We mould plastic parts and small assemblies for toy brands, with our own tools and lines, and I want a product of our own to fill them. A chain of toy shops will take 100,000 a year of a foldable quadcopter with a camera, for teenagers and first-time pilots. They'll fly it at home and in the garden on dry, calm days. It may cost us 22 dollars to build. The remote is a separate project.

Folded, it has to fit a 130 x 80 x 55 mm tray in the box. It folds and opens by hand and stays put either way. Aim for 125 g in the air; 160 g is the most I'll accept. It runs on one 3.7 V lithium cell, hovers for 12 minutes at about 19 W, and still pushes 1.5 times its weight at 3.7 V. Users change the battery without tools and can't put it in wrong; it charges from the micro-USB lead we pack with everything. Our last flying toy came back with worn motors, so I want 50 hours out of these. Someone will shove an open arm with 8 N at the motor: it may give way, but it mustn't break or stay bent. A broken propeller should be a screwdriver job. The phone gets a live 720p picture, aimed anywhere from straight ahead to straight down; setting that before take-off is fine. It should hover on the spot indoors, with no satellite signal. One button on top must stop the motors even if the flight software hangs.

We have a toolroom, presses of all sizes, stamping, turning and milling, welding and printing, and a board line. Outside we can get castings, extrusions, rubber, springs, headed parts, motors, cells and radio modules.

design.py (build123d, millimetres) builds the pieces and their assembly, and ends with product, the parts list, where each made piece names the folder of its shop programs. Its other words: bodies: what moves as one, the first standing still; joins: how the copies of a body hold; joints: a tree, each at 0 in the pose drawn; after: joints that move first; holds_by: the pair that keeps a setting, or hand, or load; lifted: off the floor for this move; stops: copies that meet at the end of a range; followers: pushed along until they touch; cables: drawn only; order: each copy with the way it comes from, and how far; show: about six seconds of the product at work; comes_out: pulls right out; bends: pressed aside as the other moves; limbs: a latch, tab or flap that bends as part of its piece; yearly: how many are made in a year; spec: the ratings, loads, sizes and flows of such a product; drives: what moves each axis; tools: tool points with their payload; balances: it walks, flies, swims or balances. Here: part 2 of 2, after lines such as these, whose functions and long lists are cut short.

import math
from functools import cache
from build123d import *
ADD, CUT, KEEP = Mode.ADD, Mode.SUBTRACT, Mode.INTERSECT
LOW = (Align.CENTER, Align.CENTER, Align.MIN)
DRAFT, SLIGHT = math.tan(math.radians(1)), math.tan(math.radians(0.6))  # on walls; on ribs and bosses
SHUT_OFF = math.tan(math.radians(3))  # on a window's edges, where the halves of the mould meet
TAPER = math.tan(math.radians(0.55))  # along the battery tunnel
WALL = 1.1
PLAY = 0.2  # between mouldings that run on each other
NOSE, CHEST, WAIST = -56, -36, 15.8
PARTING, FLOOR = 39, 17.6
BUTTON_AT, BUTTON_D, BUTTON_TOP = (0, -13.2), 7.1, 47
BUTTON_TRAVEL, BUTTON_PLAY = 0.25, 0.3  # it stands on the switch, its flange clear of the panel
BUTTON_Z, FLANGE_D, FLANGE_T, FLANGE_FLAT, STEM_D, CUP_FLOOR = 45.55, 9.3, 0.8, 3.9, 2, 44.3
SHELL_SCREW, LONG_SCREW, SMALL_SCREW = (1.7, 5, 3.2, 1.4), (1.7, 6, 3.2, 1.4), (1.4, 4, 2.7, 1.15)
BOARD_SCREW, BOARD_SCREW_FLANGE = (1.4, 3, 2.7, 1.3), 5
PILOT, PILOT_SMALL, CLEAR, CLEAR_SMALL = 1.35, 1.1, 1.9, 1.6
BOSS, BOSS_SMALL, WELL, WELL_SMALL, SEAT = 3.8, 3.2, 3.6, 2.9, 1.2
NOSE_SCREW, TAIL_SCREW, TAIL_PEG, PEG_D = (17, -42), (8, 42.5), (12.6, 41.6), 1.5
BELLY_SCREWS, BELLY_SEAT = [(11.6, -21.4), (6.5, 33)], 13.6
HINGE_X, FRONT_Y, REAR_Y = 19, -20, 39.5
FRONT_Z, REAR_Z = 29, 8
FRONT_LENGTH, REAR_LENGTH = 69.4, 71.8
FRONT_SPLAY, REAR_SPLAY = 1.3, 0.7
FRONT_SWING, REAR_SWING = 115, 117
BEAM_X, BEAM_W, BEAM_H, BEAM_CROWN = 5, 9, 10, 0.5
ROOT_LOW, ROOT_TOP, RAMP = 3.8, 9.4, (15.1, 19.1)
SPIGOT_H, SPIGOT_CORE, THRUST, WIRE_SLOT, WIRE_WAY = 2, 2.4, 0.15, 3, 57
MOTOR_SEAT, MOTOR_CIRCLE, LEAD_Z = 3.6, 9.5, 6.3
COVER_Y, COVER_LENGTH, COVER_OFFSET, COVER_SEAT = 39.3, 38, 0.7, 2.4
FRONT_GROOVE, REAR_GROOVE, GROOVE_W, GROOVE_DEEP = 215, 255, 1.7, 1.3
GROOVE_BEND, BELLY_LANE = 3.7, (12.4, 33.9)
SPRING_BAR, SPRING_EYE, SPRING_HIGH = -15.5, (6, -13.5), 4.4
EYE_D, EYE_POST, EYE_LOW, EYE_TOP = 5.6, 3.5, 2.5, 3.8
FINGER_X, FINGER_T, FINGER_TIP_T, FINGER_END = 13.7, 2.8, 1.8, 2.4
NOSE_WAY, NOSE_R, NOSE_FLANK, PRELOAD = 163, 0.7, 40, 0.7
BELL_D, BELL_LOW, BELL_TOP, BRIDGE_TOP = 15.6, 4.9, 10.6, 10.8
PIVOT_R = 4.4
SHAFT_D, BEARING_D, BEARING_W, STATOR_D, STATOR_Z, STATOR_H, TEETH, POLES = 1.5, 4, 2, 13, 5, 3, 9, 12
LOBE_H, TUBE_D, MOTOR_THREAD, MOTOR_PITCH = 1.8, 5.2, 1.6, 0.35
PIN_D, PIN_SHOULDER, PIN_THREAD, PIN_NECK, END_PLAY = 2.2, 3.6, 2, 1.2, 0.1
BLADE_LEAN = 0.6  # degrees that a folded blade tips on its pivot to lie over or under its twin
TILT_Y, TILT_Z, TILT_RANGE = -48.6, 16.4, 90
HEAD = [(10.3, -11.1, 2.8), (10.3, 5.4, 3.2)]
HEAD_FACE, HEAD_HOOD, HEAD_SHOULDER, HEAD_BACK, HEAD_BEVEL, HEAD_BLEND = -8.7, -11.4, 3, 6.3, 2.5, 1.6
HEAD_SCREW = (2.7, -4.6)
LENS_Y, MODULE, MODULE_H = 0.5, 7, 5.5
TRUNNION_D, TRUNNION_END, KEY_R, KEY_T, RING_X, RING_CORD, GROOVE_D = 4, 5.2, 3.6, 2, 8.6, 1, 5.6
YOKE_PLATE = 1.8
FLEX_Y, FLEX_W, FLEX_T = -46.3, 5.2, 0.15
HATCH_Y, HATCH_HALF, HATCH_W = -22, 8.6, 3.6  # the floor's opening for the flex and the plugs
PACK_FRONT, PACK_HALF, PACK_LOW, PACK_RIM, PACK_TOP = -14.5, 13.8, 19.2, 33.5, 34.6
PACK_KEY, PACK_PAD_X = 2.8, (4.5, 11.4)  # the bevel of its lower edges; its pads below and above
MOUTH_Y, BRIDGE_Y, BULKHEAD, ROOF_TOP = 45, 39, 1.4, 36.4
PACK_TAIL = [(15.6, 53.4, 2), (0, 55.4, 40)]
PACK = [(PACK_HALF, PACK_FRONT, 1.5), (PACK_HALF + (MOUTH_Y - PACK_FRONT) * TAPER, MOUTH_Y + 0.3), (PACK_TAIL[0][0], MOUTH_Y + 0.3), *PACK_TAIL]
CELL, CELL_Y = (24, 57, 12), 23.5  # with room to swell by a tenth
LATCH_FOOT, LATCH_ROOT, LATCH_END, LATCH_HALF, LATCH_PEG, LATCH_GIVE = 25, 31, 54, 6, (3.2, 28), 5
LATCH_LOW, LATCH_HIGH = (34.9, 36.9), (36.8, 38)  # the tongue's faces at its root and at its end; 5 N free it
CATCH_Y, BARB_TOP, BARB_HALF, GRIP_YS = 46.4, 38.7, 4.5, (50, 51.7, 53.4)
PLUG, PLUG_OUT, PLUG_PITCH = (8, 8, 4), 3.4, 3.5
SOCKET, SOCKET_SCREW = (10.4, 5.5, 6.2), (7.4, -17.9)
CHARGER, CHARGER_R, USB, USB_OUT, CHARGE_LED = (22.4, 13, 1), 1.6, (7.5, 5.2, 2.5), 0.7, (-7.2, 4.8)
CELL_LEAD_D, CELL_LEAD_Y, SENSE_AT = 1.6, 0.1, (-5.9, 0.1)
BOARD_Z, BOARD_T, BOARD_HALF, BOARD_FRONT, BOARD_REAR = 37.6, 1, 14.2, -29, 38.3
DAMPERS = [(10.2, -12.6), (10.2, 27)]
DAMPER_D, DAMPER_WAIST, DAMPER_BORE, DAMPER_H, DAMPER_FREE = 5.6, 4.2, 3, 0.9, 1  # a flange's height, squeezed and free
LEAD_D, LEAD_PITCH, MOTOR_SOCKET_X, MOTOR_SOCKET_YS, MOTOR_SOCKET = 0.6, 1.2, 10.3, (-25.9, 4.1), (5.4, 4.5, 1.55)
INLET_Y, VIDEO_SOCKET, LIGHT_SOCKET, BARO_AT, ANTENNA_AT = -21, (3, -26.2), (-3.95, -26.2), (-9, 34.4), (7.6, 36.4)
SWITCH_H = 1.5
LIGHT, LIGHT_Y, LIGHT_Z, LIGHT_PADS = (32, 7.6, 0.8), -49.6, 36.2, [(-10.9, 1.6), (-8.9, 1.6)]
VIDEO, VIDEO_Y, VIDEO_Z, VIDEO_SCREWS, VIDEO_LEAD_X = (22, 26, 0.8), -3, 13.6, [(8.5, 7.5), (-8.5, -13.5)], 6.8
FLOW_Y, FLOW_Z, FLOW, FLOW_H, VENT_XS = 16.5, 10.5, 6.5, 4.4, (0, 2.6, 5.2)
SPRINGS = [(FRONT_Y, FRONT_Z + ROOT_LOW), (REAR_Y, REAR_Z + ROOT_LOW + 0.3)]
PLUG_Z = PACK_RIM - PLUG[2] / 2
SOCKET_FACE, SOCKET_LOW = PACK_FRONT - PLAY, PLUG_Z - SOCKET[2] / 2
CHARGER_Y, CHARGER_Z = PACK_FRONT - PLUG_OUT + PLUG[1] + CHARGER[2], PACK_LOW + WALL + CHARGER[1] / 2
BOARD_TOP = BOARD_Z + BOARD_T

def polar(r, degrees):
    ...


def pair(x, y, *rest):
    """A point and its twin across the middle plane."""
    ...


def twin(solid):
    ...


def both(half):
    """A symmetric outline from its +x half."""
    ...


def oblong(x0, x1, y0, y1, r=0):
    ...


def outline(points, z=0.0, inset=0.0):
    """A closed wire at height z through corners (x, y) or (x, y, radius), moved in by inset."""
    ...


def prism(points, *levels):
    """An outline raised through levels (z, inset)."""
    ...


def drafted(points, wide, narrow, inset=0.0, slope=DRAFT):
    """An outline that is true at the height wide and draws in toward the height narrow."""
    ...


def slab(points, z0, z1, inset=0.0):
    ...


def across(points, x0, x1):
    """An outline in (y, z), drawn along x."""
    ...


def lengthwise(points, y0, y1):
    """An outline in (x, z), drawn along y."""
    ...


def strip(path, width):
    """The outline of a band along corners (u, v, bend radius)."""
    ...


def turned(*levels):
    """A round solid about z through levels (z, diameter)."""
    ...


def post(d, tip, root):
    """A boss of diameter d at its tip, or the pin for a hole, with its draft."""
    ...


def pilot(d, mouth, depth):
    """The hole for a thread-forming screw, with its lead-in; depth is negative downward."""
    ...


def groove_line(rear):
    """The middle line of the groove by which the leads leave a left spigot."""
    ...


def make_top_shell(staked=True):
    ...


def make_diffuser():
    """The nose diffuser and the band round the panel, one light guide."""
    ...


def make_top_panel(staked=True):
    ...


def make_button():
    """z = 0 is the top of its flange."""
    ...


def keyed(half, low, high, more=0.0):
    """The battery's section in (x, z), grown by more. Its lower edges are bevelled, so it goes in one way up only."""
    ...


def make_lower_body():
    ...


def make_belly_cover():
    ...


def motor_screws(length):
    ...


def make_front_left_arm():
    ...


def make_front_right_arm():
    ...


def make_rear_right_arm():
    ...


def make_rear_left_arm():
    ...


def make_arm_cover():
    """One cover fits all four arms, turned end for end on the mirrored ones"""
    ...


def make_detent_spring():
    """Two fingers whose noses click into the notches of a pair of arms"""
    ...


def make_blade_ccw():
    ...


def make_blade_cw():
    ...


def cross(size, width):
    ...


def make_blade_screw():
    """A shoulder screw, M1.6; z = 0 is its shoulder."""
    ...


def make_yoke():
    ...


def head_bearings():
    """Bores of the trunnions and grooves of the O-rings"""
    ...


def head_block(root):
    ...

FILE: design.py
@cache
def make_camera_front():
    deck, lean = HEAD_FACE + WALL, 1.5 * DRAFT
    with BuildPart() as front:
        add(prism(both(HEAD), (HEAD_HOOD, 0.8), (HEAD_HOOD + 0.6, -HEAD_HOOD * lean), (0, 0)))
        add(across([(-8.4, HEAD_HOOD - 1), (9, HEAD_HOOD - 1), (9, HEAD_FACE), (-7.6, HEAD_FACE, 0.6)], -11, 11), mode=CUT)
        add(drafted(both(HEAD), 0, deck, WALL, lean), mode=CUT)
        # Inside and lens window
        add(head_block(deck))
        add(twin(drafted(oblong(TRUNNION_END - 0.2, TRUNNION_END + 2, KEY_T / 2, KEY_T / 2 + 1.35), deck, -2.1, slope=SLIGHT)))
        add(head_bearings(), mode=CUT)
        add(twin(slab(oblong(MODULE / 2 + 0.1, MODULE / 2 + 1.7, LENS_Y - 2, LENS_Y + 2), deck, deck + 2.8)))
        with Locations(*pair(*HEAD_SCREW)):
            add(post(BOSS_SMALL - 0.2, 0, deck))
            add(pilot(PILOT_SMALL, 0, -3.8), mode=CUT)
        with Locations((0, LENS_Y)):
            add(turned((HEAD_FACE, 6.4), (deck - 0.3, 4.6), (deck, 4.6)), mode=CUT)
    return front.part


@cache
def make_camera_back():
    ceiling = HEAD_BACK - WALL
    with BuildPart() as back:
        add(prism(both(HEAD), (0, 0), (HEAD_SHOULDER, 0.08), (HEAD_BACK, HEAD_BEVEL - 0.3)))
        fillet([edge for ring in back.edges().group_by(Axis.Z)[2::2] for edge in ring], HEAD_BLEND)
        add(prism(both(HEAD), (0, WALL), (HEAD_SHOULDER - 0.3, WALL + 0.07), (ceiling, HEAD_BEVEL + 0.3)), mode=CUT)
        # Inside
        add([s & prism(both(HEAD), (0, 0.5), (HEAD_SHOULDER, 0.6), (HEAD_BACK - 0.5, HEAD_BEVEL))
             for s in (*head_block(HEAD_BACK), *twin(drafted(oblong(TRUNNION_END - 0.2, TRUNNION_END + 2, -KEY_R - 0.2, -2.3), HEAD_BACK, KEY_T / 2, slope=SLIGHT)))])
        add(head_bearings(), mode=CUT)
        with Locations(*pair(*HEAD_SCREW)):
            add(post(WELL_SMALL + 1.8, 0, ceiling + 0.2))
            add([post(WELL_SMALL, 1, HEAD_BACK), post(CLEAR_SMALL, 0, 1)], mode=CUT)
        # Slot of the flex, with a lead-in
        slot = FLEX_Y - TILT_Y
        add(across([(slot - 1.6, ceiling - 0.5), (slot + 0.6, ceiling - 0.5), (slot + 0.6, HEAD_BACK + 1), (slot - 0.6, HEAD_BACK + 1), (slot - 0.6, ceiling + 0.5)], -FLEX_W / 2 - 0.4, FLEX_W / 2 + 0.4), mode=CUT)
    return back.part


def pack_bevel(inset=0.0):
    return lengthwise(keyed(WAIST + 2, PACK_LOW - 1, PARTING, -inset), PACK_FRONT - 1, 60)


def pack_room(inset=WALL):
    plan = both([PACK[0], (PACK[1][0], PACK_TAIL[0][1] + 0.15, 1.5), PACK_TAIL[1]])
    return drafted(plan, PACK_RIM + 1, PACK_LOW + inset, inset - SLIGHT, SLIGHT) & pack_bevel(inset)


def plug_notch():
    return drafted(oblong(-PLUG[0] / 2, PLUG[0] / 2, PACK_FRONT - 2, PACK_FRONT + 1.6), PACK_RIM - PLUG[2], PACK_RIM + 1, -0.1, -SHUT_OFF)


def lamp_notch():
    return drafted(oblong(CHARGE_LED[0] - 0.6, CHARGE_LED[0] + 0.6, PACK_FRONT - 2, PACK_FRONT + 1.6), CHARGER_Z + CHARGE_LED[1] - 0.8, PACK_RIM + 1, slope=-SHUT_OFF)


def pack_pad(face, way, x, y0, y1):
    """A runner near the tail that takes up the tunnel's taper."""
    z = lambda y: face + way * (y - PACK_FRONT) * TAPER
    return twin(across([(y0 - 3, face - way * 0.2), (y0, z(y0)), (y1, z(y1)), (y1, face - way * 0.2)], x - 0.6, x + 0.6))


def grip_rib(y, z, high, half):
    return across([(y - 0.6, z - math.copysign(0.3, high)), (y - 0.3, z + high), (y + 0.3, z + high), (y + 0.5, z - math.copysign(0.3, high))], -half, half)


@cache
def make_battery_tray():
    usb_face = CHARGER_Y - CHARGER[2]
    with BuildPart() as tray:
        add(drafted(both(PACK), PACK_RIM, PACK_LOW, slope=SLIGHT))
        add(pack_bevel(), mode=KEEP)
        add(across([(PACK_FRONT - 1, PACK_LOW + 2), (PACK_FRONT - 1, PACK_LOW - 1), (PACK_FRONT + 2, PACK_LOW - 1)], -WAIST, WAIST), mode=CUT)  # lead-in
        add([pack_room(), plug_notch()], mode=CUT)
        # Ribs behind the charge board, and the windows of its socket and lamp
        add([rib & pack_bevel(WALL / 2) for rib in twin(drafted(oblong(CHARGER[0] / 2 - 1.5, PACK_HALF - 0.7, CHARGER_Y + 0.05, CHARGER_Y + 1.25), PACK_LOW + 0.9, PACK_RIM - 0.3, slope=SLIGHT))])
        add(slab(oblong(-USB[0] / 2, USB[0] / 2, usb_face - USB[2], usb_face), PACK_LOW - 1, PACK_LOW + WALL, -0.2), mode=CUT)
        add(lamp_notch(), mode=CUT)
        add(pack_pad(PACK_LOW, -1, PACK_PAD_X[0], MOUTH_Y - 8, MOUTH_Y + 1))
        add([grip_rib(y, PACK_LOW, -0.6 - 0.6 * (y == GRIP_YS[-1]), 8) for y in GRIP_YS])
    return tray.part


@cache
def make_battery_lid():
    """It closes the cell in; a rim at the tail guards the latch"""
    guard = [(LATCH_HALF + 0.6, MOUTH_Y + 0.3), *PACK[2:4], (LATCH_HALF + 0.6, PACK_TAIL[1][1] - 0.9)]
    with BuildPart() as lid:
        add(slab(both(PACK), PACK_RIM, PACK_TOP))
        add(across([(PACK_FRONT - 1, PACK_TOP - 0.9), (PACK_FRONT - 1, PACK_TOP + 1), (PACK_FRONT + 3.4, PACK_TOP + 1)], -WAIST, WAIST), mode=CUT)  # lead-in
        add(twin(drafted(guard, PACK_TOP, PARTING - SEAT - PLAY, 0.1).cut(drafted(guard, PACK_TOP, PARTING, WALL + 0.25, -DRAFT))))
        add(pack_pad(PACK_TOP, 1, PACK_PAD_X[1], BRIDGE_Y - 6, BRIDGE_Y + 1))
        with Locations(*pair(*LATCH_PEG)):
            add(turned((PACK_TOP, PEG_D), (PACK_TOP + 1.1, PEG_D), (PACK_TOP + 1.4, PEG_D - 0.5)))
        for y in (2, 22, 42):
            inside = PACK_HALF + (y - 4 - PACK_FRONT) * TAPER - WALL - 0.2
            add(twin(slab(oblong(inside - 0.9, inside, y - 4, y + 4), PACK_RIM - 1, PACK_RIM)))
        # The charge board leans on these ribs when its plug is pushed into the socket
        add(twin(across([(CHARGER_Y + 0.05, PACK_RIM), (CHARGER_Y + 0.05, PACK_RIM - 1.7), (CHARGER_Y + 0.35, PACK_RIM - 2), (CHARGER_Y + 1.25, PACK_RIM - 2), (CHARGER_Y + 1.35, PACK_RIM)], PLUG[0] / 2, CHARGER[0] / 2 - 2)))
    return lid.part


def latch_top(y):
    return LATCH_HIGH[0] + (LATCH_HIGH[1] - LATCH_HIGH[0]) * (y - LATCH_ROOT) / (LATCH_END - LATCH_ROOT)


@cache
def make_battery_latch():
    """A tongue over the lid, which is its stop, with a barb and a ribbed thumb pad"""
    face = CATCH_Y - 0.15
    with BuildPart() as latch:
        add(across([(LATCH_FOOT, PACK_TOP), (LATCH_ROOT - 0.5, PACK_TOP), (LATCH_ROOT, LATCH_LOW[0]), (LATCH_END, LATCH_LOW[1]), (LATCH_END, LATCH_HIGH[1]), (LATCH_ROOT, LATCH_HIGH[0]),
                    (LATCH_FOOT, LATCH_HIGH[0] - 0.5)], -LATCH_HALF, LATCH_HALF))
        add(across([(face - 3.4, latch_top(face - 3.4) - 0.1), (face, latch_top(face) - 0.1), (face, BARB_TOP), (face - 0.5, BARB_TOP)], -BARB_HALF, BARB_HALF))
        add([grip_rib(y, latch_top(y), 0.5 + 0.5 * (y == GRIP_YS[-1]), LATCH_HALF - 0.5) for y in GRIP_YS])
        with Locations(*pair(*LATCH_PEG, LATCH_HIGH[0])):
            Hole(PEG_D / 2 + 0.05)
    return latch.part


@cache
def make_flight_board():
    with BuildPart() as board:
        with BuildSketch():
            with Locations((0, (BOARD_FRONT + BOARD_REAR) / 2)):
                RectangleRounded(2 * BOARD_HALF, BOARD_REAR - BOARD_FRONT, 1)
        extrude(amount=BOARD_T)
        with Locations(*[at for spot in DAMPERS for at in pair(*spot, BOARD_T)]):
            Hole(DAMPER_WAIST / 2)
    return board.part


@cache
def make_charge_board():
    with BuildPart() as board:
        with BuildSketch():
            RectangleRounded(*CHARGER[:2], CHARGER_R)
        extrude(amount=CHARGER[2])
    return board.part


@cache
def make_light_board():
    with BuildPart() as board:
        with BuildSketch():
            RectangleRounded(*LIGHT[:2], 0.5)
        extrude(amount=LIGHT[2])
    return board.part


# Bought parts


@cache
def make_motor_base():
    with BuildPart() as base:
        with BuildSketch():
            Circle(3.4)
            with PolarLocations(MOTOR_CIRCLE / 4, 3, start_angle=-90):
                SlotCenterToCenter(MOTOR_CIRCLE / 2, 3)
            with PolarLocations(MOTOR_CIRCLE / 2, 3, start_angle=-90):
                Circle(MOTOR_THREAD / 2, mode=CUT)
        extrude(amount=LOBE_H)
        Cylinder(TUBE_D / 2, STATOR_Z + STATOR_H, align=LOW)
        add(turned((0, BEARING_D), (1 + BEARING_W, BEARING_D), (1 + BEARING_W, 3.2), (STATOR_Z + STATOR_H - BEARING_W, 3.2), (STATOR_Z + STATOR_H - BEARING_W, BEARING_D), (9, BEARING_D)), mode=CUT)
    return base.part


@cache
def make_motor_stator():
    with BuildPart() as stator:
        with BuildSketch(Plane.XY.offset(STATOR_Z)):
            Circle(STATOR_D / 2)
            Circle(STATOR_D / 2 - 0.5, mode=CUT)
            with PolarLocations(STATOR_D / 2, TEETH, start_angle=-90 + 180 / TEETH):
                Rectangle(2, 1, mode=CUT)
            with PolarLocations(4.6, TEETH, start_angle=-90):
                Rectangle(3.2, 1)
            Circle(3.2)
            Circle(TUBE_D / 2, mode=CUT)
        extrude(amount=STATOR_H)
    return stator.part


@cache
def make_motor_winding():
    """Nine coils of 15 turns that fill their slots, their links and the sleeve where the three leads leave."""
    lead = LEAD_Z - MOTOR_SEAT
    coil = Solid.make_loft([outline(oblong(-half, half, STATOR_Z - 0.8, STATOR_Z + STATOR_H + 0.5, 0.9), r) for r, half in ((3.3, 1.15), (5.65, 1.95))], ruled=True).moved(Location(Plane.YZ))
    with BuildPart() as winding:
        with PolarLocations(0, TEETH, start_angle=-90):
            add(coil.cut(across(oblong(-0.5, 0.5, STATOR_Z, STATOR_Z + STATOR_H), 3, 6)))
        add(turned((STATOR_Z - 1.2, 9), (STATOR_Z - 0.6, 9)).cut(turned((0, 7.4), (9, 7.4))))
        add(across([(-6.8, lead - 0.5), (-4, lead - 0.5), (-4, STATOR_Z - 0.9), (-5, STATOR_Z - 0.9), (-5.6, lead + 0.5), (-6.8, lead + 0.5)], -1.3, 1.3))
    return winding.part


@cache
def make_motor_bearing():
    with BuildPart() as bearing:
        Cylinder(BEARING_D / 2, BEARING_W, align=LOW)
        Cylinder(SHAFT_D / 2 + 0.02, BEARING_W, align=LOW, mode=CUT)
    return bearing.part


@cache
def make_motor_bell():
    """With its bridge, shaft and retaining ring."""
    under = BELL_TOP - 1
    with BuildPart() as bell:
        add(turned((BELL_LOW, BELL_D), (BELL_TOP - 0.4, BELL_D), (BELL_TOP, BELL_D - 0.8)))
        add(turned((BELL_LOW, BELL_D - 0.8), (under, BELL_D - 0.8)), mode=CUT)
        with BuildSketch(Plane.XY.offset(under)):
            Circle(BELL_D / 2 - 1.5)
            Rectangle(BELL_D, 3.4, mode=CUT)
            Rectangle(1.3, BELL_D, mode=CUT)
        extrude(amount=1, mode=CUT)
        with Locations(*pair(PIVOT_R, 0)):
            add(turned((BRIDGE_TOP - PIN_THREAD, 3), (under, 3), (under, 4.2), (BRIDGE_TOP, 4.2)))
            add(turned((8, MOTOR_THREAD), (12, MOTOR_THREAD)), mode=CUT)
        add(turned((0.2, SHAFT_D), (0.4, SHAFT_D), (0.4, 2.6), (0.95, 2.6), (0.95, SHAFT_D), (STATOR_Z + STATOR_H + 0.05, SHAFT_D), (STATOR_Z + STATOR_H + 0.05, 2.6), (under, 3.2)))
    return bell.part


@cache
def make_motor_magnets():
    """A bonded ring with twelve poles"""
    with BuildPart() as ring:
        with BuildSketch(Plane.XY.offset(STATOR_Z)):
            Circle(BELL_D / 2 - 0.4)
            Circle(STATOR_D / 2 + 0.2, mode=CUT)
            with PolarLocations(STATOR_D / 2 + 0.2, POLES):
                Rectangle(0.8, 0.6, mode=CUT)
        extrude(amount=STATOR_H + 0.2)
    return ring.part


@cache
def make_screw(d, length, head, high, point=0.8):
    """A pan head screw with a cross recess."""
    with BuildPart() as screw:
        add(turned((-length, d * (1 - point)), (-length + d * point, d), (0, d), (0, head), (high / 2, head), (high, head * 0.68)))
        add(slab(cross(head / 2, 0.4), high / 3, high), mode=CUT)
    return screw.part


@cache
def make_board_screw():
    """With a flange that keeps the damper on its post"""
    with BuildPart() as screw:
        add(make_screw(*BOARD_SCREW))
        Cylinder(BOARD_SCREW_FLANGE / 2, 0.4, align=LOW)
    return screw.part


@cache
def make_o_ring():
    with BuildPart() as ring:
        Torus((TRUNNION_D + RING_CORD) / 2, RING_CORD / 2)
    return ring.part


@cache
def make_camera(size, high):
    """A camera module that looks down; z = 0 is the front of its holder"""
    with BuildPart() as camera:
        Box(size, size, high, align=LOW)
        add(turned((-0.6, size / 2 - 0.4), (-0.4, size / 2), (0, size / 2)))
        add(turned((-0.6, 1.8), (-0.3, 1.2)), mode=CUT)
    return camera.part


def ribbon(path, width):
    """A flat cable along corners (y, z, bend radius)."""
    with BuildPart() as flex:
        add(across(strip(path, FLEX_T), -width / 2, width / 2))
    return flex.part


def make_camera_flex():
    """Its loop in the nose pays out 12 mm as the head tilts up"""
    start, level = TILT_Z + HEAD_FACE + WALL + MODULE_H, VIDEO_Z - 0.5
    return ribbon([(FLEX_Y, start, 0), (FLEX_Y, 24.5, 2), (FLEX_Y - 0.9, 26.2, 0.8), (FLEX_Y, 28.5, 2), (FLEX_Y, 42.6, 2), (FLEX_Y + 4.4, 42.6, 2), (FLEX_Y + 4.4, 34.4, 1.5),
                   (-38.2, 32.3, 2), (-32.5, 31.8, 1.5), (-29, 19.8, 1.5), (HATCH_Y, 19.8, 1), (HATCH_Y, level, 1.2), (VIDEO_Y - VIDEO[1] / 2 + 2, level, 0)], FLEX_W)


def make_flow_flex():
    level = VIDEO_Z - 0.5
    return ribbon([(VIDEO_Y + VIDEO[1] / 2 - 2, level, 0), (11.1, level, 1), (12.2, level + 1, 1), (FLOW_Y - FLOW / 2, level + 1, 0)], FLEX_W)


def make_video_board():
    """With its shield, two flex sockets and the socket of its lead, all underneath"""
    w, length, t = VIDEO
    hanging = (Align.CENTER, Align.CENTER, Align.MAX)
    with BuildPart() as board:
        Box(w, length, t, align=LOW)
        with Locations((-1, 0)):
            Box(14, 14, 1.7, align=hanging)
        with Locations((0, length / 2 - 1.5), (0, 1.5 - length / 2)):
            Box(7.5, 3, 1, align=hanging)
        with Locations((0, length / 2, -0.5), (0, -length / 2, -0.5)):
            Box(FLEX_W, 4, FLEX_T - 0.03, mode=CUT)
        with Locations((VIDEO_LEAD_X, 2.2 - length / 2)):
            Box(5, 4.4, 2, align=hanging)
        with Locations(*[(x, y - VIDEO_Y, t) for x, y in VIDEO_SCREWS]):
            Hole(CLEAR_SMALL / 2)
    return board.part


def make_cell():
    """A pouch cell with its protection board taped to its end"""
    with BuildPart() as cell:
        Box(*CELL, align=LOW)
        fillet(cell.edges().filter_by(Axis.Y), 3)
        with Locations((0, -CELL[1] / 2 - 1, 1.5)):
            Box(18, 2, 6.5, align=LOW)
    return cell.part


def make_battery_plug():
    """y = 0 is its face; its nose is chamfered and its slots are flared"""
    w, length, high = PLUG
    along_y = Location((0, 0, 0), (-90, 0, 0))
    with BuildPart() as plug:
        add(prism(oblong(-w / 2, w / 2, -high / 2, high / 2), (0, 0.3), (0.3, 0), (length, 0)).moved(along_y))
        add(twin(slab(oblong(w / 2, w / 2 + 0.8, PLUG_OUT + WALL + 0.1, PLUG_OUT + WALL + 1.1), -high / 2, high / 2)))
        with Locations(*pair(PLUG_PITCH / 2, 0)):
            add(prism(oblong(-0.3, 0.3, -1.3, 1.3), (0, -0.25), (0.5, 0), (3.5, 0)).moved(along_y), mode=CUT)
    return plug.part


def make_battery_socket():
    """Two blades in a flared shroud that centres the plug, with two ears; y = 0 is its face"""
    w, length, high = SOCKET
    inward, deep = Location((0, 0, 0), (90, 0, 0)), PLUG_OUT + 0.1
    ear_x, ear_y = SOCKET_SCREW[0], SOCKET_SCREW[1] - SOCKET_FACE
    with BuildPart() as socket:
        add(slab(oblong(-w / 2, w / 2, -length, 0), -high / 2, high / 2))
        add(slab(oblong(-ear_x - 2, ear_x + 2, ear_y - 2, ear_y + 1.8, 1), -high / 2, SEAT - high / 2))
        add(prism(oblong(-PLUG[0] / 2, PLUG[0] / 2, -PLUG[2] / 2, PLUG[2] / 2), (0, -0.7), (0.6, -0.1), (deep, -0.1)).moved(inward), mode=CUT)
        with Locations(*pair(PLUG_PITCH / 2, 0)):
            add(prism(oblong(-0.25, 0.25, -1.1, 1.1), (0.6, 0.15), (1, 0), (deep, 0)).moved(inward))
        with Locations(*pair(ear_x, ear_y, SEAT - high / 2)):
            Hole(CLEAR / 2)
    return socket.part


def make_charge_socket():
    """Micro-USB B: a mouth of 6.9 x 1.85; y = 0 is the board's edge"""
    w, length, high = USB
    with BuildPart() as socket:
        add(slab(oblong(-w / 2, w / 2, -USB_OUT, length - USB_OUT), 0, high))
        add(lengthwise(both([(2.7, 0.3), (3.45, 1.05), (3.45, 2.15)]), -USB_OUT, 3.5 - USB_OUT), mode=CUT)
        add(slab(oblong(-2.5, 2.5, 0.3 - USB_OUT, 3.5 - USB_OUT), 1.25, 1.85))
    return socket.part


@cache
def make_motor_socket():
    """A keyed socket of 1.2 mm pitch (Pico-EZmate) with its plug, which is pressed in from above"""
    w, length, high = MOTOR_SOCKET
    with BuildPart() as socket:
        Box(w, length, high - 0.15, align=LOW)
        with Locations((0, -0.4, 0.35)):
            Box(w - 1.2, length, high - 0.35, align=LOW)
    return socket.part


@cache
def make_lead_socket(pins):
    """A keyed side-entry socket of 1 mm pitch (JST SH) with its plug in it"""
    with BuildPart() as socket:
        Box(pins + 2, 4.3, 2.9, align=LOW)
        with Locations((0, -3, 0.4)):
            Box(pins + 1, 1.8, 2.2, align=LOW)
    return socket.part


def make_switch():
    with BuildPart() as switch:
        Box(5.2, 5.2, 1.1, align=LOW)
        add(turned((0.6 - BUTTON_TRAVEL, 2.1), (1.1, 2.1)), mode=CUT)
    return switch.part


def make_plunger():
    with BuildPart() as plunger:
        add(turned((0.6, 2), (SWITCH_H, 2)))
    return plunger.part


@cache
def make_damper():
    """A grommet in the board's hole; z = 0 is the board's underside"""
    with BuildPart() as damper:
        add(turned((-DAMPER_FREE, DAMPER_D), (0, DAMPER_D), (0, DAMPER_WAIST), (BOARD_T, DAMPER_WAIST), (BOARD_T, DAMPER_D), (BOARD_T + DAMPER_FREE, DAMPER_D)))
        Cylinder(DAMPER_BORE / 2, 4 * BOARD_T, mode=CUT)
    return damper.part


def make_baro_pad():
    with BuildPart() as pad:
        Box(5.5, 5.5, 3, align=LOW)
        Box(3.4, 3.4, 1.3, align=LOW, mode=CUT)
    return pad.part


# The four corners: side, hinge y, height, length, heading of the folded beam, hand of the arm, way of opening about z, swing
CORNERS = {"front left": (1, FRONT_Y, FRONT_Z, FRONT_LENGTH, -FRONT_SPLAY, 1, -1, FRONT_SWING), "front right": (-1, FRONT_Y, FRONT_Z, FRONT_LENGTH, FRONT_SPLAY, -1, 1, FRONT_SWING),
           "rear left": (1, REAR_Y, REAR_Z, REAR_LENGTH, 180 + REAR_SPLAY, -1, 1, REAR_SWING), "rear right": (-1, REAR_Y, REAR_Z, REAR_LENGTH, 180 - REAR_SPLAY, 1, -1, REAR_SWING)}
# The rotors at rest: heading of the outer pivot, of the outer blade and of the inner blade
ROTORS = {"front left": (28, -96.5, -89.5), "front right": (217, -82.5, -89.5), "rear left": (-32, 93.5, 86), "rear right": (212, 86.5, 94)}
# How far each blade turns from there until it meets its twin
BLADE_RANGES = {"front left": ([-2, 263], [-189, 2]), "front right": ([-199, 2.5], [-2.5, 253]), "rear left": ([-264, 1], [-1.5, 189]), "rear right": ([-1, 264], [-189, 1.5])}
CLOCKWISE = ("front left", "rear right")
FLIP = Rot(180, 0, 0)


def arm_place(corner):
    side, y, z, _, heading, *_ = CORNERS[corner]
    return Location((side * HINGE_X, y, z), heading)


def on_arm(corner, x, y, z):
    """The place of a point that is given on an arm of the plain hand."""
    return arm_place(corner) * Pos(CORNERS[corner][5] * x, y, z)


def motor_place(corner):
    return on_arm(corner, BEAM_X, CORNERS[corner][3], MOTOR_SEAT)


def motor_socket(corner):
    side, y, *_ = CORNERS[corner]
    return Vector(side * MOTOR_SOCKET_X, MOTOR_SOCKET_YS[y == REAR_Y], BOARD_TOP)


def rotor_place(corner):
    return Location(motor_place(corner).position, ROTORS[corner][0])


def pivot_place(corner, k):
    return rotor_place(corner) * Pos((PIVOT_R, -PIVOT_R)[k], 0, BRIDGE_TOP)


def blade_place(corner, k):
    return Location(pivot_place(corner, k).position + Vector(0, 0, END_PLAY), ROTORS[corner][1 + k]) * Rot(0, (-BLADE_LEAN, BLADE_LEAN)[k], 0)


if __name__ == "__main__":
    head, charger = Pos(0, TILT_Y, TILT_Z), Location((0, CHARGER_Y, CHARGER_Z), (90, 0, 0))
    shell_screw, small_screw, motor_screw = make_screw(*SHELL_SCREW), make_screw(*SMALL_SCREW), make_screw(MOTOR_THREAD, 3, 3.2, 1.3, 0.12)
    dampers = [at for spot in DAMPERS for at in pair(*spot)]
    shell_screws = [*[Pos(*at, PARTING - SEAT) * FLIP for at in (*pair(*NOSE_SCREW), *pair(*TAIL_SCREW))],
                    *[Pos(*at, BELLY_SEAT - SEAT) * FLIP for spot in BELLY_SCREWS for at in pair(*spot)],
                    *[Pos(*at) for y, z in SPRINGS for at in pair(SPRING_EYE[0], y + SPRING_EYE[1], z + EYE_TOP)],
                    *[Pos(*at, SOCKET_LOW + SEAT) for at in pair(*SOCKET_SCREW)]]
    long_screws = [Pos(x, y + FRONT_Y, FLOOR - YOKE_PLATE) * FLIP for x, y in pair(*SPRING_EYE)]
    small_screws = [*[on_arm(c, BEAM_X + COVER_OFFSET, COVER_Y, COVER_SEAT - WALL) * FLIP for c in CORNERS],
                    *[head * Pos(*at, 1) for at in pair(*HEAD_SCREW)],
                    *[Pos(*at, VIDEO_Z) * FLIP for at in VIDEO_SCREWS]]
    blade_cw, blade_ccw = make_blade_cw(), make_blade_ccw()
    assembly = Compound(children=[
        Location() * make_lower_body(),  # Lower body-1
        Location() * make_top_shell(),  # Top shell-1
        Location() * make_diffuser(),  # Diffuser-1

        Location() * make_top_panel(),  # Top panel-1
        Location((*BUTTON_AT, BUTTON_Z)) * make_button(),  # Button-1
        Location() * make_belly_cover(),  # Belly cover-1
        arm_place("front left") * make_front_left_arm(),  # Front left arm-1
        arm_place("front right") * make_front_right_arm(),  # Front right arm-1
        arm_place("rear left") * make_rear_left_arm(),  # Rear left arm-1
        arm_place("rear right") * make_rear_right_arm(),  # Rear right arm-1
        *[on_arm(c, BEAM_X, COVER_Y, 0) * Rot(0, 0, 90 - 90 * CORNERS[c][5]) * make_arm_cover() for c in CORNERS],  # Arm cover
        *[Location((0, y, z)) * make_detent_spring() for y, z in SPRINGS],  # Detent spring
        *[motor_place(c) * make_motor_base() for c in CORNERS],  # Motor base
        *[motor_place(c) * make_motor_stator() for c in CORNERS],  # Motor stator
        *[motor_place(c) * make_motor_winding() for c in CORNERS],  # Motor winding
        *[motor_place(c) * Pos(0, 0, z) * make_motor_bearing() for c in CORNERS for z in (1, STATOR_Z + STATOR_H - BEARING_W)],  # Motor bearing
        *[rotor_place(c) * make_motor_bell() for c in CORNERS],  # Motor bell
        *[rotor_place(c) * make_motor_magnets() for c in CORNERS],  # Motor magnets
        *[blade_place(c, k) * blade_cw for c in CORNERS if c in CLOCKWISE for k in (0, 1)],  # Blade CW
        *[blade_place(c, k) * blade_ccw for c in CORNERS if c not in CLOCKWISE for k in (0, 1)],  # Blade CCW
        *[pivot_place(c, k) * make_blade_screw() for c in CORNERS for k in (0, 1)],  # Blade screw
        Location() * make_yoke(),  # Yoke-1
        head * make_camera_front(),  # Camera front-1
        head * make_camera_back(),  # Camera back-1
        *[head * Pos(x, 0, 0) * Rot(0, 90, 0) * make_o_ring() for x in (RING_X, -RING_X)],  # O-ring
        head * Pos(0, LENS_Y, HEAD_FACE + WALL) * make_camera(MODULE, MODULE_H),  # Camera module-1
        Location() * make_camera_flex(),  # Camera flex-1
        Location((0, FLOW_Y, FLOW_Z)) * make_camera(FLOW, FLOW_H),  # Flow camera-1
        Location() * make_flow_flex(),  # Flow flex-1
        Location((0, VIDEO_Y, VIDEO_Z)) * make_video_board(),  # Video board-1
        Location((0, 0, BOARD_Z)) * make_flight_board(),  # Flight board-1
        Location((0, LIGHT_Y, LIGHT_Z + LIGHT[1] / 2), (90, 0, 0)) * make_light_board(),  # Light board-1
        *[Location((*at, BOARD_Z)) * make_damper() for at in dampers],  # Board damper
        Location((*BUTTON_AT, BOARD_TOP)) * make_switch(),  # Switch-1
        Location((*BUTTON_AT, BOARD_TOP)) * make_plunger(),  # Switch plunger-1
        Location((*BARO_AT, BOARD_TOP)) * make_baro_pad(),  # Barometer pad-1
        Location((*VIDEO_SOCKET, BOARD_TOP)) * make_lead_socket(4),  # Video socket-1
        Location((*LIGHT_SOCKET, BOARD_TOP)) * make_lead_socket(2),  # Light socket-1
        *[Location(motor_socket(c)) * make_motor_socket() for c in CORNERS],  # Motor socket
        Location((0, SOCKET_FACE, PLUG_Z)) * make_battery_socket(),  # Battery socket-1
        Location() * make_battery_tray(),  # Battery tray-1
        Location() * make_battery_lid(),  # Battery lid-1
        Location() * make_battery_latch(),  # Battery latch-1
        Location((0, CELL_Y, PACK_LOW + WALL)) * make_cell(),  # Cell-1
        Location((0, PACK_FRONT - PLUG_OUT, PLUG_Z)) * make_battery_plug(),  # Battery plug-1
        charger * make_charge_board(),  # Charge board-1
        charger * Pos(0, -CHARGER[1] / 2, CHARGER[2]) * make_charge_socket(),  # Charge socket-1
        *[place * shell_screw for place in shell_screws],  # Shell screw
        *[place * make_screw(*LONG_SCREW) for place in long_screws],  # Long screw
        *[place * small_screw for place in small_screws],  # Small screw
        *[Pos(*at, BOARD_TOP + DAMPER_H) * make_board_screw() for at in dampers],  # Board screw
        *[on_arm(c, x, y, MOTOR_SEAT - SEAT) * FLIP * motor_screw for c in CORNERS for x, y in motor_screws(CORNERS[c][3])],  # Motor screw
    ])


def copies(name, *numbers):
    return [f"{name}-{n}" for n in numbers]


def arm_copy(corner):
    return f"{corner.capitalize()} arm-1"


def blade_copies(corner):
    twins = [c for c in CORNERS if (c in CLOCKWISE) == (corner in CLOCKWISE)]
    return copies("Blade CW" if corner in CLOCKWISE else "Blade CCW", *(2 * twins.index(corner) + k for k in (1, 2)))


def stator_copies(n):
    return [f"Motor base-{n}", f"Motor stator-{n}", f"Motor winding-{n}", *copies("Motor bearing", 2 * n - 1, 2 * n)]


def rotor_copies(n):
    return [f"Motor bell-{n}", f"Motor magnets-{n}"]


def blade_spread(corner, k):
    """The turn that brings a folded blade out along its rotor's radius."""
    return (ROTORS[corner][0] + 180 * k - ROTORS[corner][1 + k] + 180) % 360 - 180


def opened(corner, before=False):
    """The folds that are open when this arm is, or before it opens: a rear arm has to pass the front arm's leg."""
    arms = dict.fromkeys([corner.replace("rear", "front"), corner])
    return {f"{c} fold": CORNERS[c][7] for c in arms if not (before and c == corner)}


def bent(corners, radius, aside=(0, 0, 0)):
    """Points and headings of a wire that lies so far aside of a line through corners, round bends of that radius."""
    corners, aside = [Vector(c) for c in corners], Vector(aside)
    ways = [(b - a).normalized() for a, b in zip(corners, corners[1:])]
    points = [(corners[0] + aside, ways[0])]
    for corner, u, v in zip(corners[1:], ways, ways[1:]):
        reach = radius * math.tan(math.radians(u.get_angle(v)) / 2)
        points.append((corner - u * reach + aside, u))
        aside = aside.rotate(Axis((0, 0, 0), u.cross(v)), u.get_angle(v))
        points.append((corner + v * reach + aside, v))
    return [*points, (corners[-1] + aside, ways[-1])]


def loom(corners, colours, end_pitch):
    """A round bundle of wires that spreads into a row at each end: the colour and the points of each wire."""
    count, across_x = len(colours), Vector(1, 0, 0)
    spread = (LEAD_D + 0.03) / 2 / math.sin(math.pi / count)
    middle = bent(corners, 3 * LEAD_D + spread)
    side = middle[0][1].cross(Vector(0, 0, 1)).normalized()
    wires = [bent(corners, 3 * LEAD_D + spread, side * x + side.cross(middle[0][1]) * z) for x, z in (polar(spread, 80 + 360 * k / count) for k in range(count))]
    for end, pitch in zip((0, -1), end_pitch):
        for k, wire in enumerate(sorted(wires, key=lambda w: w[end][0].X)):
            wire[end] = (middle[end][0] + across_x * (k - (count - 1) / 2) * pitch, middle[end][1])
    return [(colour, [wire[0], *wire[2:-2], wire[-1]]) for colour, wire in zip(colours, wires)]


def cable(d, finish, points, bodies="hull"):
    """The end of a very short straight is left out."""
    bodies = [bodies] * len(points) if isinstance(bodies, str) else bodies
    kept = [k for k, (p, way) in enumerate(points) if k in (0, len(points) - 1) or (p - points[k - 1][0]).length > 0.5 or way != points[k - 1][1]]
    return {"d": d, "finish": finish, "through": [[bodies[k], *points[k]] for k in kept]}


def motor_leads(corner):
    """From the winding along the arm, down through the spigot and round the board's front edge to their plug.
    They lie loose in the arm and bow in the bay, which gives the fold its slack."""
    side, y, z, length, *_ = CORNERS[corner]
    low, high, lane, rear = WALL + 0.9, ROOT_TOP - WALL - 0.85, 2.35, y == REAR_Y
    in_arm = [(BEAM_X, length - 6.8, LEAD_Z), (BEAM_X, length - 8.9, LEAD_Z), (BEAM_X, length - 10.9, low), (lane, 51, low), (lane, 29, low), (BEAM_X, 19, high), (*polar(9, WIRE_WAY), high), (0, 0, high)]
    level, plug = z + ROOT_LOW - PLAY - GROOVE_DEEP + 0.62, motor_socket(corner) + Vector(0, -MOTOR_SOCKET[1] / 2 - 0.4, 0.95)
    groove = [(p.X, p.Y, level) for p in groove_line(rear)]
    if rear:
        x, over, hatch = BELLY_LANE[0], BOARD_TOP + 3.6, HATCH_HALF - 1
        inside = [*groove, (x, -13, level), (hatch, -17.6, level), (hatch, HATCH_Y, level), (hatch, HATCH_Y, 22), (8.55, -30.8, 27), (8.55, -30.8, over),
                  (MOTOR_SOCKET_X, plug.Y - 8, over), (MOTOR_SOCKET_X, plug.Y - 2.4, plug.Z)]
    else:
        inside = [*groove, (8.8, -26.4, level - 2.5), (10.1, -31.1, level - 2.5), (10.1, -31.1, plug.Z)]
    corners = [*(on_arm(corner, *p).position for p in in_arm), *((side * x, v, w) for x, v, w in inside), plug]
    on_the_arm = 2 * len(in_arm) - 3
    return [cable(LEAD_D, f"{colour} plastic", points, [f"{corner} arm"] * on_the_arm + ["hull"] * (len(points) - on_the_arm))
            for colour, points in loom(corners, ("red", "black", "white"), (LEAD_D + 0.1, LEAD_PITCH))]


def video_lead():
    """From the video board up through the floor, under the flight board and round its front edge. Pins 1 to 4: red plus, black ground, white TX, yellow RX."""
    level, under, top, x = VIDEO_Z - 1, BOARD_Z - 2.4, BOARD_TOP + 1.5, 5.2
    corners = [(VIDEO_LEAD_X, VIDEO_Y - VIDEO[1] / 2, level), (x, HATCH_Y, level), (x, HATCH_Y, under), (4.6, -27, under), (1.4, -32.9, under),
               (2, -32.9, top), (VIDEO_SOCKET[0], VIDEO_SOCKET[1] - 3.9, top)]
    return [cable(LEAD_D, f"{colour} plastic", points) for colour, points in loom(corners, ("black", "yellow", "white", "red"), (1, 1))]


def supply_lead(x):
    """A loop from the socket's underside to the flight board, which lets the board float on its dampers."""
    r, y = 3 * CELL_LEAD_D, SOCKET_FACE - SOCKET[1] + 1
    turn = math.acos(1 - (INLET_Y - y + 2 * r) / (2 * r))
    z = BOARD_Z - 2 * r * math.sin(turn)
    loop = [(Vector(x, y - r + polar(r, -a)[0], z + polar(r, -a)[1]), Vector(0, *polar(1, -a - 90))) for a in (45, 90, 135, 180, 210)]
    middle = Vector(x, (y - 2 * r + INLET_Y) / 2, (z + BOARD_Z) / 2), Vector(0, math.sin(turn), math.cos(turn))
    return [(Vector(x, y, SOCKET_LOW), Vector(DOWN)), *loop, middle, (2 * middle[0] - loop[-1][0], loop[-1][1]), (Vector(x, INLET_Y, BOARD_Z), Vector(UP))]


def cell_lead(x, y):
    """From the cell's protection board to a hole in the charge board."""
    return bent([(x, CELL_Y - CELL[1] / 2 - 2, CHARGER_Z + y), (x, CHARGER_Y, CHARGER_Z + y)], 0)


def moulded(folder, finish="#26282b plastic", material="ABS", **more):
    return {"folder": folder, "material": material, "finish": finish, **more}


def bought(name, material, finish, grams, **more):
    return {"bought": name, "material": material, "finish": finish, "grams": grams, **more}


def put(names, way, travel=15):
    return {"put": names, "from": way, "travel": travel}


def blade_steps(corner, n):
    return [*(put([name], UP) for name in blade_copies(corner)[::-1]), put(copies("Blade screw", 2 * n - 1, 2 * n), UP, 8)]


UP, DOWN = [0, 0, 1], [0, 0, -1]
NUMBERED = list(enumerate(CORNERS, 1))
MOTOR = "brushless outrunner motor 1303, 5000 rpm/V, 3.7 V 3.6 A"
CAMERA = "camera module 7 x 7, 720p, 2.8 V, with its flexible printed lead, 5.2 wide"
FLOW_CAMERA = "optical-flow camera module 6.5 x 6.5, 2.8 V, with its short flexible printed lead"
SWITCH = "tactile switch 5.2 x 5.2 x 1.5, 1.6 N"
FINGER_ROOT = SPRING_BAR + FINGER_T / 2 + 0.7
FINGER_GIVE = math.degrees((PRELOAD + 0.6) / (1 - FINGER_ROOT))  # the nose rises 0.6 from its seat to the drum's rim
POLES_X = ((PLUG_PITCH / 2, "red rubber"), (-PLUG_PITCH / 2, "black rubber"))

product = {
    "name": "Folding camera quadcopter",
    "yearly": 100000,
    "pieces": {
        "Lower body": moulded("lower_body"),
        "Top shell": moulded("top_shell", set=True),
        "Diffuser": moulded("diffuser", "#f0eeee plastic", "PC"),
        "Top panel": moulded("top_panel", set=True),
        "Button": moulded("button"),
        "Belly cover": moulded("belly_cover"),
        **{f"{c.capitalize()} arm": moulded(c.replace(" ", "_") + "_arm") for c in CORNERS},
        "Arm cover": moulded("arm_cover"),
        "Detent spring": moulded("detent_spring", "black plastic", "acetal (POM)"),
        "Blade CW": moulded("blade_cw", "#303238 plastic", "PA6"),
        "Blade CCW": moulded("blade_ccw", "#303238 plastic", "PA6"),
        "Blade screw": {"folder": "blade_screw", "material": "cold-heading steel C10C", "finish": "nickel",
                        "threads": [{"male": True, "d": MOTOR_THREAD, "pitch": MOTOR_PITCH, "from": [0, 0, -MOTOR_PITCH], "to": [0, 0, -PIN_THREAD]}]},
        "Yoke": moulded("yoke"),
        "Camera front": moulded("camera_front"),
        "Camera back": moulded("camera_back"),
        "Battery tray": moulded("battery_tray"),
        "Battery lid": moulded("battery_lid"),
        "Battery latch": moulded("battery_latch"),
        "Flight board": {"folder": "flight_board", "material": "FR4", "finish": "green plastic"},
        "Light board": {"folder": "light_board", "material": "FR4", "finish": "white plastic"},
        "Charge board": {"folder": "charge_board", "material": "FR4", "finish": "green plastic"},
        "Motor base": bought(MOTOR, "aluminium", "aluminium", 0.4, threads=[
            {"male": False, "d": MOTOR_THREAD, "pitch": MOTOR_PITCH, "from": [x - BEAM_X, y, 0], "to": [x - BEAM_X, y, LOBE_H]} for x, y in motor_screws(0)]),
        "Motor stator": bought(MOTOR, "steel", "dark grey paint", 1.2),
        "Motor winding": bought(MOTOR, "copper", "copper", 1.3),
        "Motor bearing": bought(MOTOR, "steel", "steel", 0.15),
        "Motor bell": bought(MOTOR, "steel", "nickel", 1.9, threads=[
            {"male": False, "d": MOTOR_THREAD, "pitch": MOTOR_PITCH, "from": [x, 0, BRIDGE_TOP], "to": [x, 0, BRIDGE_TOP - PIN_THREAD]} for x in (PIVOT_R, -PIVOT_R)]),
        "Motor magnets": bought(MOTOR, "steel", "blackened steel", 0.7),
        "O-ring": {"bought": "ORING 4x1"},
        "Camera module": bought(CAMERA, "plastic", "black plastic", 0.5),
        "Camera flex": bought(CAMERA, "polyimide", "#6e4224 plastic", 0.1, flexible=True),
        "Flow camera": bought(FLOW_CAMERA, "plastic", "black plastic", 0.4),
        "Flow flex": bought(FLOW_CAMERA, "polyimide", "#6e4224 plastic", 0.01, flexible=True),
        "Video board": bought("Wi-Fi video and optical-flow module 3.7 V 1 W", "FR4", "#1c3f8f plastic", 3),
        "Board damper": bought("silicone grommet 5.6 x 3 x 3 for a 1 mm board", "silicone", "grey rubber", 0.05),
        "Switch": bought(SWITCH, "plastic", "steel", 0.08),
        "Switch plunger": bought(SWITCH, "brass", "brass", 0.02),
        "Barometer pad": bought("open-cell foam pad, self-adhesive", "foam", "black foam", 0.01),
        "Video socket": bought("JST SH connector with plug, 4 pins, 1 A", "plastic", "white plastic", 0.15),
        "Light socket": bought("JST SH connector with plug, 2 pins, 1 A", "plastic", "white plastic", 0.1),
        "Motor socket": bought("Pico-EZmate connector with plug, 3 pins, 3 A", "plastic", "black plastic", 0.08),
        "Charge socket": bought("micro-USB B socket, 5 V 1.8 A", "steel", "steel", 0.2),
        "Battery socket": bought("battery blade connector, 2 poles, 15 A, aircraft side", "plastic", "black plastic", 0.6),
        "Battery plug": bought("battery blade connector, 2 poles, 15 A, pack side", "plastic", "black plastic", 0.6),
        "Cell": bought("lithium polymer cell 3.7 V 1600 mAh 15C with protection board and thermistor", "aluminium", "aluminium", 36),
        "Shell screw": {"bought": "TAPPING 1.7x5", "finish": "blackened steel"},
        "Long screw": {"bought": "TAPPING 1.7x6", "finish": "blackened steel"},
        "Small screw": {"bought": "TAPPING 1.4x4", "finish": "blackened steel"},
        "Board screw": bought("thread-forming screw 1.4 x 3 with a 5 mm flange", "steel", "blackened steel", 0.12,
                              threads=[{"male": True, "d": BOARD_SCREW[0], "pitch": -0.45, "from": [0, 0, 0], "to": [0, 0, -BOARD_SCREW[1]]}]),
        "Motor screw": {"bought": "ISO7045 M1.6x3", "finish": "blackened steel"},  # locked by a dry nylon patch: liquid thread locker would craze the ABS seats
    },
    "bodies": {
        "hull": ["Lower body-1"],
        **{f"{c} arm": [arm_copy(c), f"Arm cover-{n}", f"Small screw-{n}", *stator_copies(n), *copies("Motor screw", 3 * n - 2, 3 * n - 1, 3 * n)] for n, c in NUMBERED},
        **{f"{c} rotor": [*rotor_copies(n), *copies("Blade screw", 2 * n - 1, 2 * n)] for n, c in NUMBERED},
        **{f"{c} blade {k + 1}": [name] for c in CORNERS for k, name in enumerate(blade_copies(c))},
        "camera": ["Camera front-1", "Camera back-1", "Camera module-1", *copies("O-ring", 1, 2), *copies("Small screw", 5, 6)],
        "button": ["Button-1", "Switch plunger-1"],  # the plunger stays in the switch when the button lifts by its play
        "battery": ["Battery tray-1", "Battery lid-1", "Battery latch-1", "Cell-1", "Battery plug-1", "Charge board-1", "Charge socket-1"],
    },
    "joins": [
        ["Top shell-1", "Diffuser-1", "stake"], ["Top panel-1", "Diffuser-1", "stake"],
        ["Camera module-1", "Camera front-1", "glue"], ["Flow camera-1", "Lower body-1", "glue"], ["Barometer pad-1", "Flight board-1", "glue"],
        # The flap of its socket clamps each flex on the contacts
        ["Camera flex-1", "Video board-1", "press"], ["Flow flex-1", "Video board-1", "press"],
        *[[name, "Flight board-1", "solder"] for name in ("Switch-1", "Video socket-1", "Light socket-1", *copies("Motor socket", 1, 2, 3, 4))],
        *[[name, "Charge board-1", "solder"] for name in ("Battery plug-1", "Charge socket-1")],
        ["Battery lid-1", "Battery tray-1", "weld"], ["Battery latch-1", "Battery lid-1", "weld"],  # by ultrasound
        ["Cell-1", "Battery tray-1", "glue"],  # double-sided tape
        # Medium thread locker, which a screwdriver undoes
        *[[f"Blade screw-{2 * n - k}", f"Motor bell-{n}", "glue"] for n, _ in NUMBERED for k in (0, 1)],
    ],
    "joints": [
        # The arms are opened in the hand, front pair first. Their greased hinges have 0.1 of end play, and the detents take up their side play.
        *[{"name": f"{c} fold", "type": "hinge", "on": "hull", "moves": f"{c} arm", "at": arm_place(c).position + Vector(0, 0, ROOT_TOP), "axis": [0, 0, CORNERS[c][6]],
           "range": [0, CORNERS[c][7]], "holds_by": [f"Detent spring-{(n + 1) // 2}", arm_copy(c)], "after": opened(c, before=True), "lifted": True} for n, c in NUMBERED],
        *[{"name": f"{c} spin", "type": "hinge", "on": f"{c} arm", "moves": f"{c} rotor", "at": motor_place(c).position + Vector(0, 0, STATOR_Z), "axis": DOWN if c in CLOCKWISE else UP,
           "after": {**opened(c), **{f"{c} blade {k + 1}": blade_spread(c, k) for k in (0, 1)}}} for c in CORNERS],
        # A blade turns freely and the spin flings it out; its range is that with its twin folded
        *[{"name": f"{c} blade {k + 1}", "type": "hinge", "on": f"{c} rotor", "moves": f"{c} blade {k + 1}", "at": pivot_place(c, k).position + Vector(0, 0, PIN_SHOULDER / 2), "axis": UP,
           "range": BLADE_RANGES[c][k], "holds_by": "load", "after": opened(c)} for c in CORNERS for k in (0, 1)],
        {"name": "camera tilt", "type": "hinge", "on": "hull", "moves": "camera", "at": [0, TILT_Y, TILT_Z], "axis": [-1, 0, 0], "range": [0, TILT_RANGE], "holds_by": ["O-ring-1", "Yoke-1"]},  # both rings brake it; they seal nothing
        {"name": "power", "type": "slide", "on": "hull", "moves": "button", "at": [*BUTTON_AT, BUTTON_Z], "axis": DOWN, "range": [-BUTTON_PLAY, BUTTON_TRAVEL], "holds_by": ["Switch plunger-1", "Switch-1"]},
        {"name": "battery slide", "type": "slide", "on": "hull", "moves": "battery", "at": [0, CELL_Y, PACK_LOW], "axis": [0, 1, 0], "range": [0, 67], "comes_out": True, "after": {"latch": LATCH_GIVE}},
    ],
    "limbs": [
        {"name": "latch", "of": "Battery latch-1", "box": [[-LATCH_HALF - 1, LATCH_ROOT, PACK_TOP], [LATCH_HALF + 1, LATCH_END + 1, PARTING + 1]],
         "at": [0, LATCH_ROOT, (LATCH_LOW[0] + LATCH_HIGH[0]) / 2], "axis": [-1, 0, 0], "range": [0, LATCH_GIVE]},
        *[{"name": f"{c} detent", "of": f"Detent spring-{(n + 1) // 2}", "box": [[min(x), FINGER_ROOT, -1], [max(x), 3, SPRING_HIGH + 1]],
           "at": [CORNERS[c][0] * (FINGER_X - FINGER_T / 2), CORNERS[c][1] + FINGER_ROOT, SPRINGS[n > 2][1] + SPRING_HIGH / 2], "axis": [0, 0, CORNERS[c][0]], "range": [0, FINGER_GIVE]}
          for n, c in NUMBERED for x in [(CORNERS[c][0] * (FINGER_X - FINGER_T - 1), CORNERS[c][0] * HINGE_X)]],
    ],
    "followers": [{"joint": f"{c} detent", "between": [f"{c} detent", arm_copy(c)], "toward": -1} for c in CORNERS],
    "stops": [
        *[{"joint": f"{c} fold", "at": at, "between": [arm_copy(c), "Lower body-1" if n < 3 else "Belly cover-1"]} for n, c in NUMBERED for at in (0, CORNERS[c][7])],
        {"joint": "camera tilt", "at": 0, "between": ["Camera back-1", "Yoke-1"]}, {"joint": "camera tilt", "at": TILT_RANGE, "between": ["Camera front-1", "Yoke-1"]},
        {"joint": "power", "at": -BUTTON_PLAY, "between": ["Button-1", "Top panel-1"]}, {"joint": "power", "at": BUTTON_TRAVEL, "between": ["Switch plunger-1", "Switch-1"]},
        {"joint": "battery slide", "at": 0, "between": ["Battery tray-1", "Lower body-1"]},
    ],
    "bends": [["Camera flex-1", name] for name in ("Camera back-1", "Camera front-1")],
    # Direct drive: 1.9 mN m an ampere. At 12,000 rpm a rotor takes 6.8 mN m, 3.6 A: 2.4 V of back-EMF and 1.8 V lost in the winding (0.2 ohm),
    # in bridge, plug and leads (0.14) and in the cell (0.04, which all four share) make the 4.2 V of a full cell.
    # Four 109 mm rotors lift 140 g at 8,200 rpm, 250 g at 11,000 (3.7 V) and 300 g at 12,000 (4.2 V).
    "drives": [{"joint": f"{c} spin", "by": [f"Motor stator-{n}", f"Motor bell-{n}"], "rated": 0.004, "peak": 0.007, "speed": 72000, "brake": False} for n, c in NUMBERED],
    "tools": [{"on": "Camera front-1", "at": [0, TILT_Y + LENS_Y, TILT_Z + HEAD_FACE], "payload_kg": 0}],
    "balances": True,
    # Rails: VBAT, 3.7 V, 5 A hovering and 14.5 A at the peak, from the cell through the charge board's copper, the blade connector and two 20 AWG leads to the flight board's planes;
    # +3V3, 40 mA, from the regulator on that board, for the flight controller, radio, inertial sensor and barometer;
    # 5 V, 0.5 A, from the micro-USB socket under the pack's nose, which is reached only with the pack out, for the charger; it reads the cell's thermistor by a third lead.
    # Each motor: its own controller and six-transistor bridge on the flight board, three 28 AWG leads (2.9 A rms at the peak) and a keyed plug; no brake, no encoder.
    # Video board: VBAT, switched, at 0.3 A and a serial pair by the four-wire lead; it feeds both cameras by their flexes. Light board: VBAT, switched, 50 mA, two wires.
    # The power button pulls the reset pins of all four motor controllers low, which stops the bridges whatever the flight controller does: pull-downs keep their low sides off. They start again only from zero throttle.
    # It also wakes the flight controller or puts it to sleep, with video and light cut off. A controller that loses its back-EMF cuts its stalled motor.
    # The cell's own board cuts off at a short, overcharge or low voltage.
    "cables": [
        *[lead for c in CORNERS for lead in motor_leads(c)],
        *video_lead(),
        *[{"d": LEAD_D, "finish": f"{colour} plastic", "through": [["hull", [LIGHT_SOCKET[0] + k - 0.5, LIGHT_SOCKET[1] - 3.9, BOARD_TOP + 1.5], [0, -1, 0]],
                                                                    ["hull", [x, LIGHT_Y, LIGHT_Z + LIGHT[1] / 2 + y], [0, -1, 0]]]} for k, (colour, (x, y)) in enumerate(zip(("red", "black"), LIGHT_PADS))],
        *[cable(CELL_LEAD_D, finish, supply_lead(x)) for x, finish in POLES_X],
        *[cable(CELL_LEAD_D, finish, cell_lead(x, CELL_LEAD_Y), "battery") for x, finish in POLES_X],
        cable(LEAD_D, "white plastic", cell_lead(*SENSE_AT), "battery"),
        # Antennas, whose far ends are free: a quarter-wave wire for the control link, and for the video link a coaxial lead whose last 31 mm radiate, across the bay and clear of the cell
        cable(0.6, "grey plastic", bent([(*ANTENNA_AT, BOARD_TOP), (*ANTENNA_AT, 43.4), (2, ANTENNA_AT[1] - 26.5, 43.4)], 3)),
        cable(0.8, "grey plastic", bent([(-5.2, VIDEO_Y - VIDEO[1] / 2, VIDEO_Z + 0.4), (-5.2, HATCH_Y, VIDEO_Z + 0.4), (-5.2, HATCH_Y, 20.5), (-12.5, -25.5, 19.4), (-12.5, -30.8, 19.4), (12.5, -30.8, 19.4), (12.5, -25, 19.4)], 2.6)),
    ],
    "order": [
        *[{"group": f"{c} arm", "steps": [
            {"put": [arm_copy(c)]}, put([*stator_copies(n), *rotor_copies(n)], UP), put(copies("Motor screw", 3 * n - 2, 3 * n - 1, 3 * n), DOWN, 35),
            put([f"Arm cover-{n}"], DOWN, 35), put([f"Small screw-{n}"], DOWN, 35), *(blade_steps(c, n) if n > 2 else [])]} for n, c in NUMBERED],
        {"group": "yoke", "steps": [{"put": ["Yoke-1"]}, put(["O-ring-1"], [-1, 0, 0], 5), put(["O-ring-2"], [1, 0, 0], 5)]},
        {"group": "camera", "steps": [{"put": ["Camera front-1"]}, put(["Camera module-1", "Camera flex-1"], UP),
                                      put(["@yoke"], UP), put(["Camera back-1"], UP), put(copies("Small screw", 5, 6), UP)]},
        # The rear arms are set on their spigots, with their leads laid in the open grooves
        {"group": "belly", "steps": [{"put": ["Belly cover-1"]}, put(["@rear left arm"], UP), put(["@rear right arm"], UP), put(["Detent spring-2"], UP), put(copies("Shell screw", 11, 12), UP)]},
        {"group": "board", "steps": [{"put": ["Flight board-1"]}, put(["Switch-1", "Switch plunger-1"], UP), put(["Video socket-1", "Light socket-1", "Barometer pad-1", *copies("Motor socket", 1, 2, 3, 4)], UP),
                                     put(copies("Board damper", 1, 2, 3, 4), UP)]},
        {"group": "top", "steps": [{"put": ["Top shell-1"]}, put(["Diffuser-1"], DOWN), put(["Button-1"], UP), put(["Top panel-1"], UP)]},
        {"group": "charger", "steps": [{"put": ["Charge board-1"]}, put(["Charge socket-1", "Battery plug-1"], [0, -1, 0])]},
        # The latch is welded on while the lid lies on an anvil; over the cell, the horn bears only on the lid's rim, which the tray's walls back
        {"group": "lid", "steps": [{"put": ["Battery lid-1"]}, put(["Battery latch-1"], UP)]},
        {"group": "battery", "steps": [{"put": ["Battery tray-1"]}, put(["Cell-1"], UP, 20), put(["@charger"], UP, 20), put(["@lid"], UP)]},
        {"put": ["Lower body-1"]},
        put(["Light board-1"], UP), put(["Video board-1"], DOWN), put(copies("Small screw", 7, 8), DOWN), put(["Flow camera-1", "Flow flex-1"], DOWN),
        # The camera's flex goes through chin and floor and into its socket while top and belly are still open
        put(["@camera"], DOWN, 40), put(copies("Long screw", 1, 2), DOWN),
        # The plugs of the rear motors and of the video board are passed up through the floor before the belly is shut
        put(["@belly"], DOWN, 25), put(copies("Shell screw", 5, 6, 7, 8), DOWN),
        put(["@front left arm"], UP, 45), put(["@front right arm"], UP, 45), put(["Detent spring-1"], UP), put(copies("Shell screw", 9, 10), UP),
        put(["Battery socket-1"], UP), put(copies("Shell screw", 13, 14), UP), put(["@board"], UP), put(copies("Board screw", 1, 2, 3, 4), UP),
        put(["@top"], UP), put(copies("Shell screw", 1, 2, 3, 4), DOWN, 45),
        *[step for n, c in NUMBERED[:2] for step in blade_steps(c, n)],
        put(["@battery"], [0, 1, 0], 75),
    ],
    "show": [
        *[{"move": {f"{c} fold": CORNERS[c][7] for c in CORNERS if end in c}, "seconds": 1} for end in ("front", "rear")],
        {"move": {"camera tilt": TILT_RANGE, **{f"{c} blade {k + 1}": blade_spread(c, k) for c in CORNERS for k in (0, 1)}}, "seconds": 1.2},
        {"move": {"power": BUTTON_TRAVEL}, "seconds": 0.2},
        {"move": {"power": 0}, "light": True, "seconds": 0.2},
        {"move": {f"{c} spin": 1800 for c in CORNERS}, "seconds": 3, "steady": True},
    ],
    "spec": {"size": [None, None, 46], "grams": 125, "volts": 3.7, "watts": 19, "run_hours": 0.2},
}
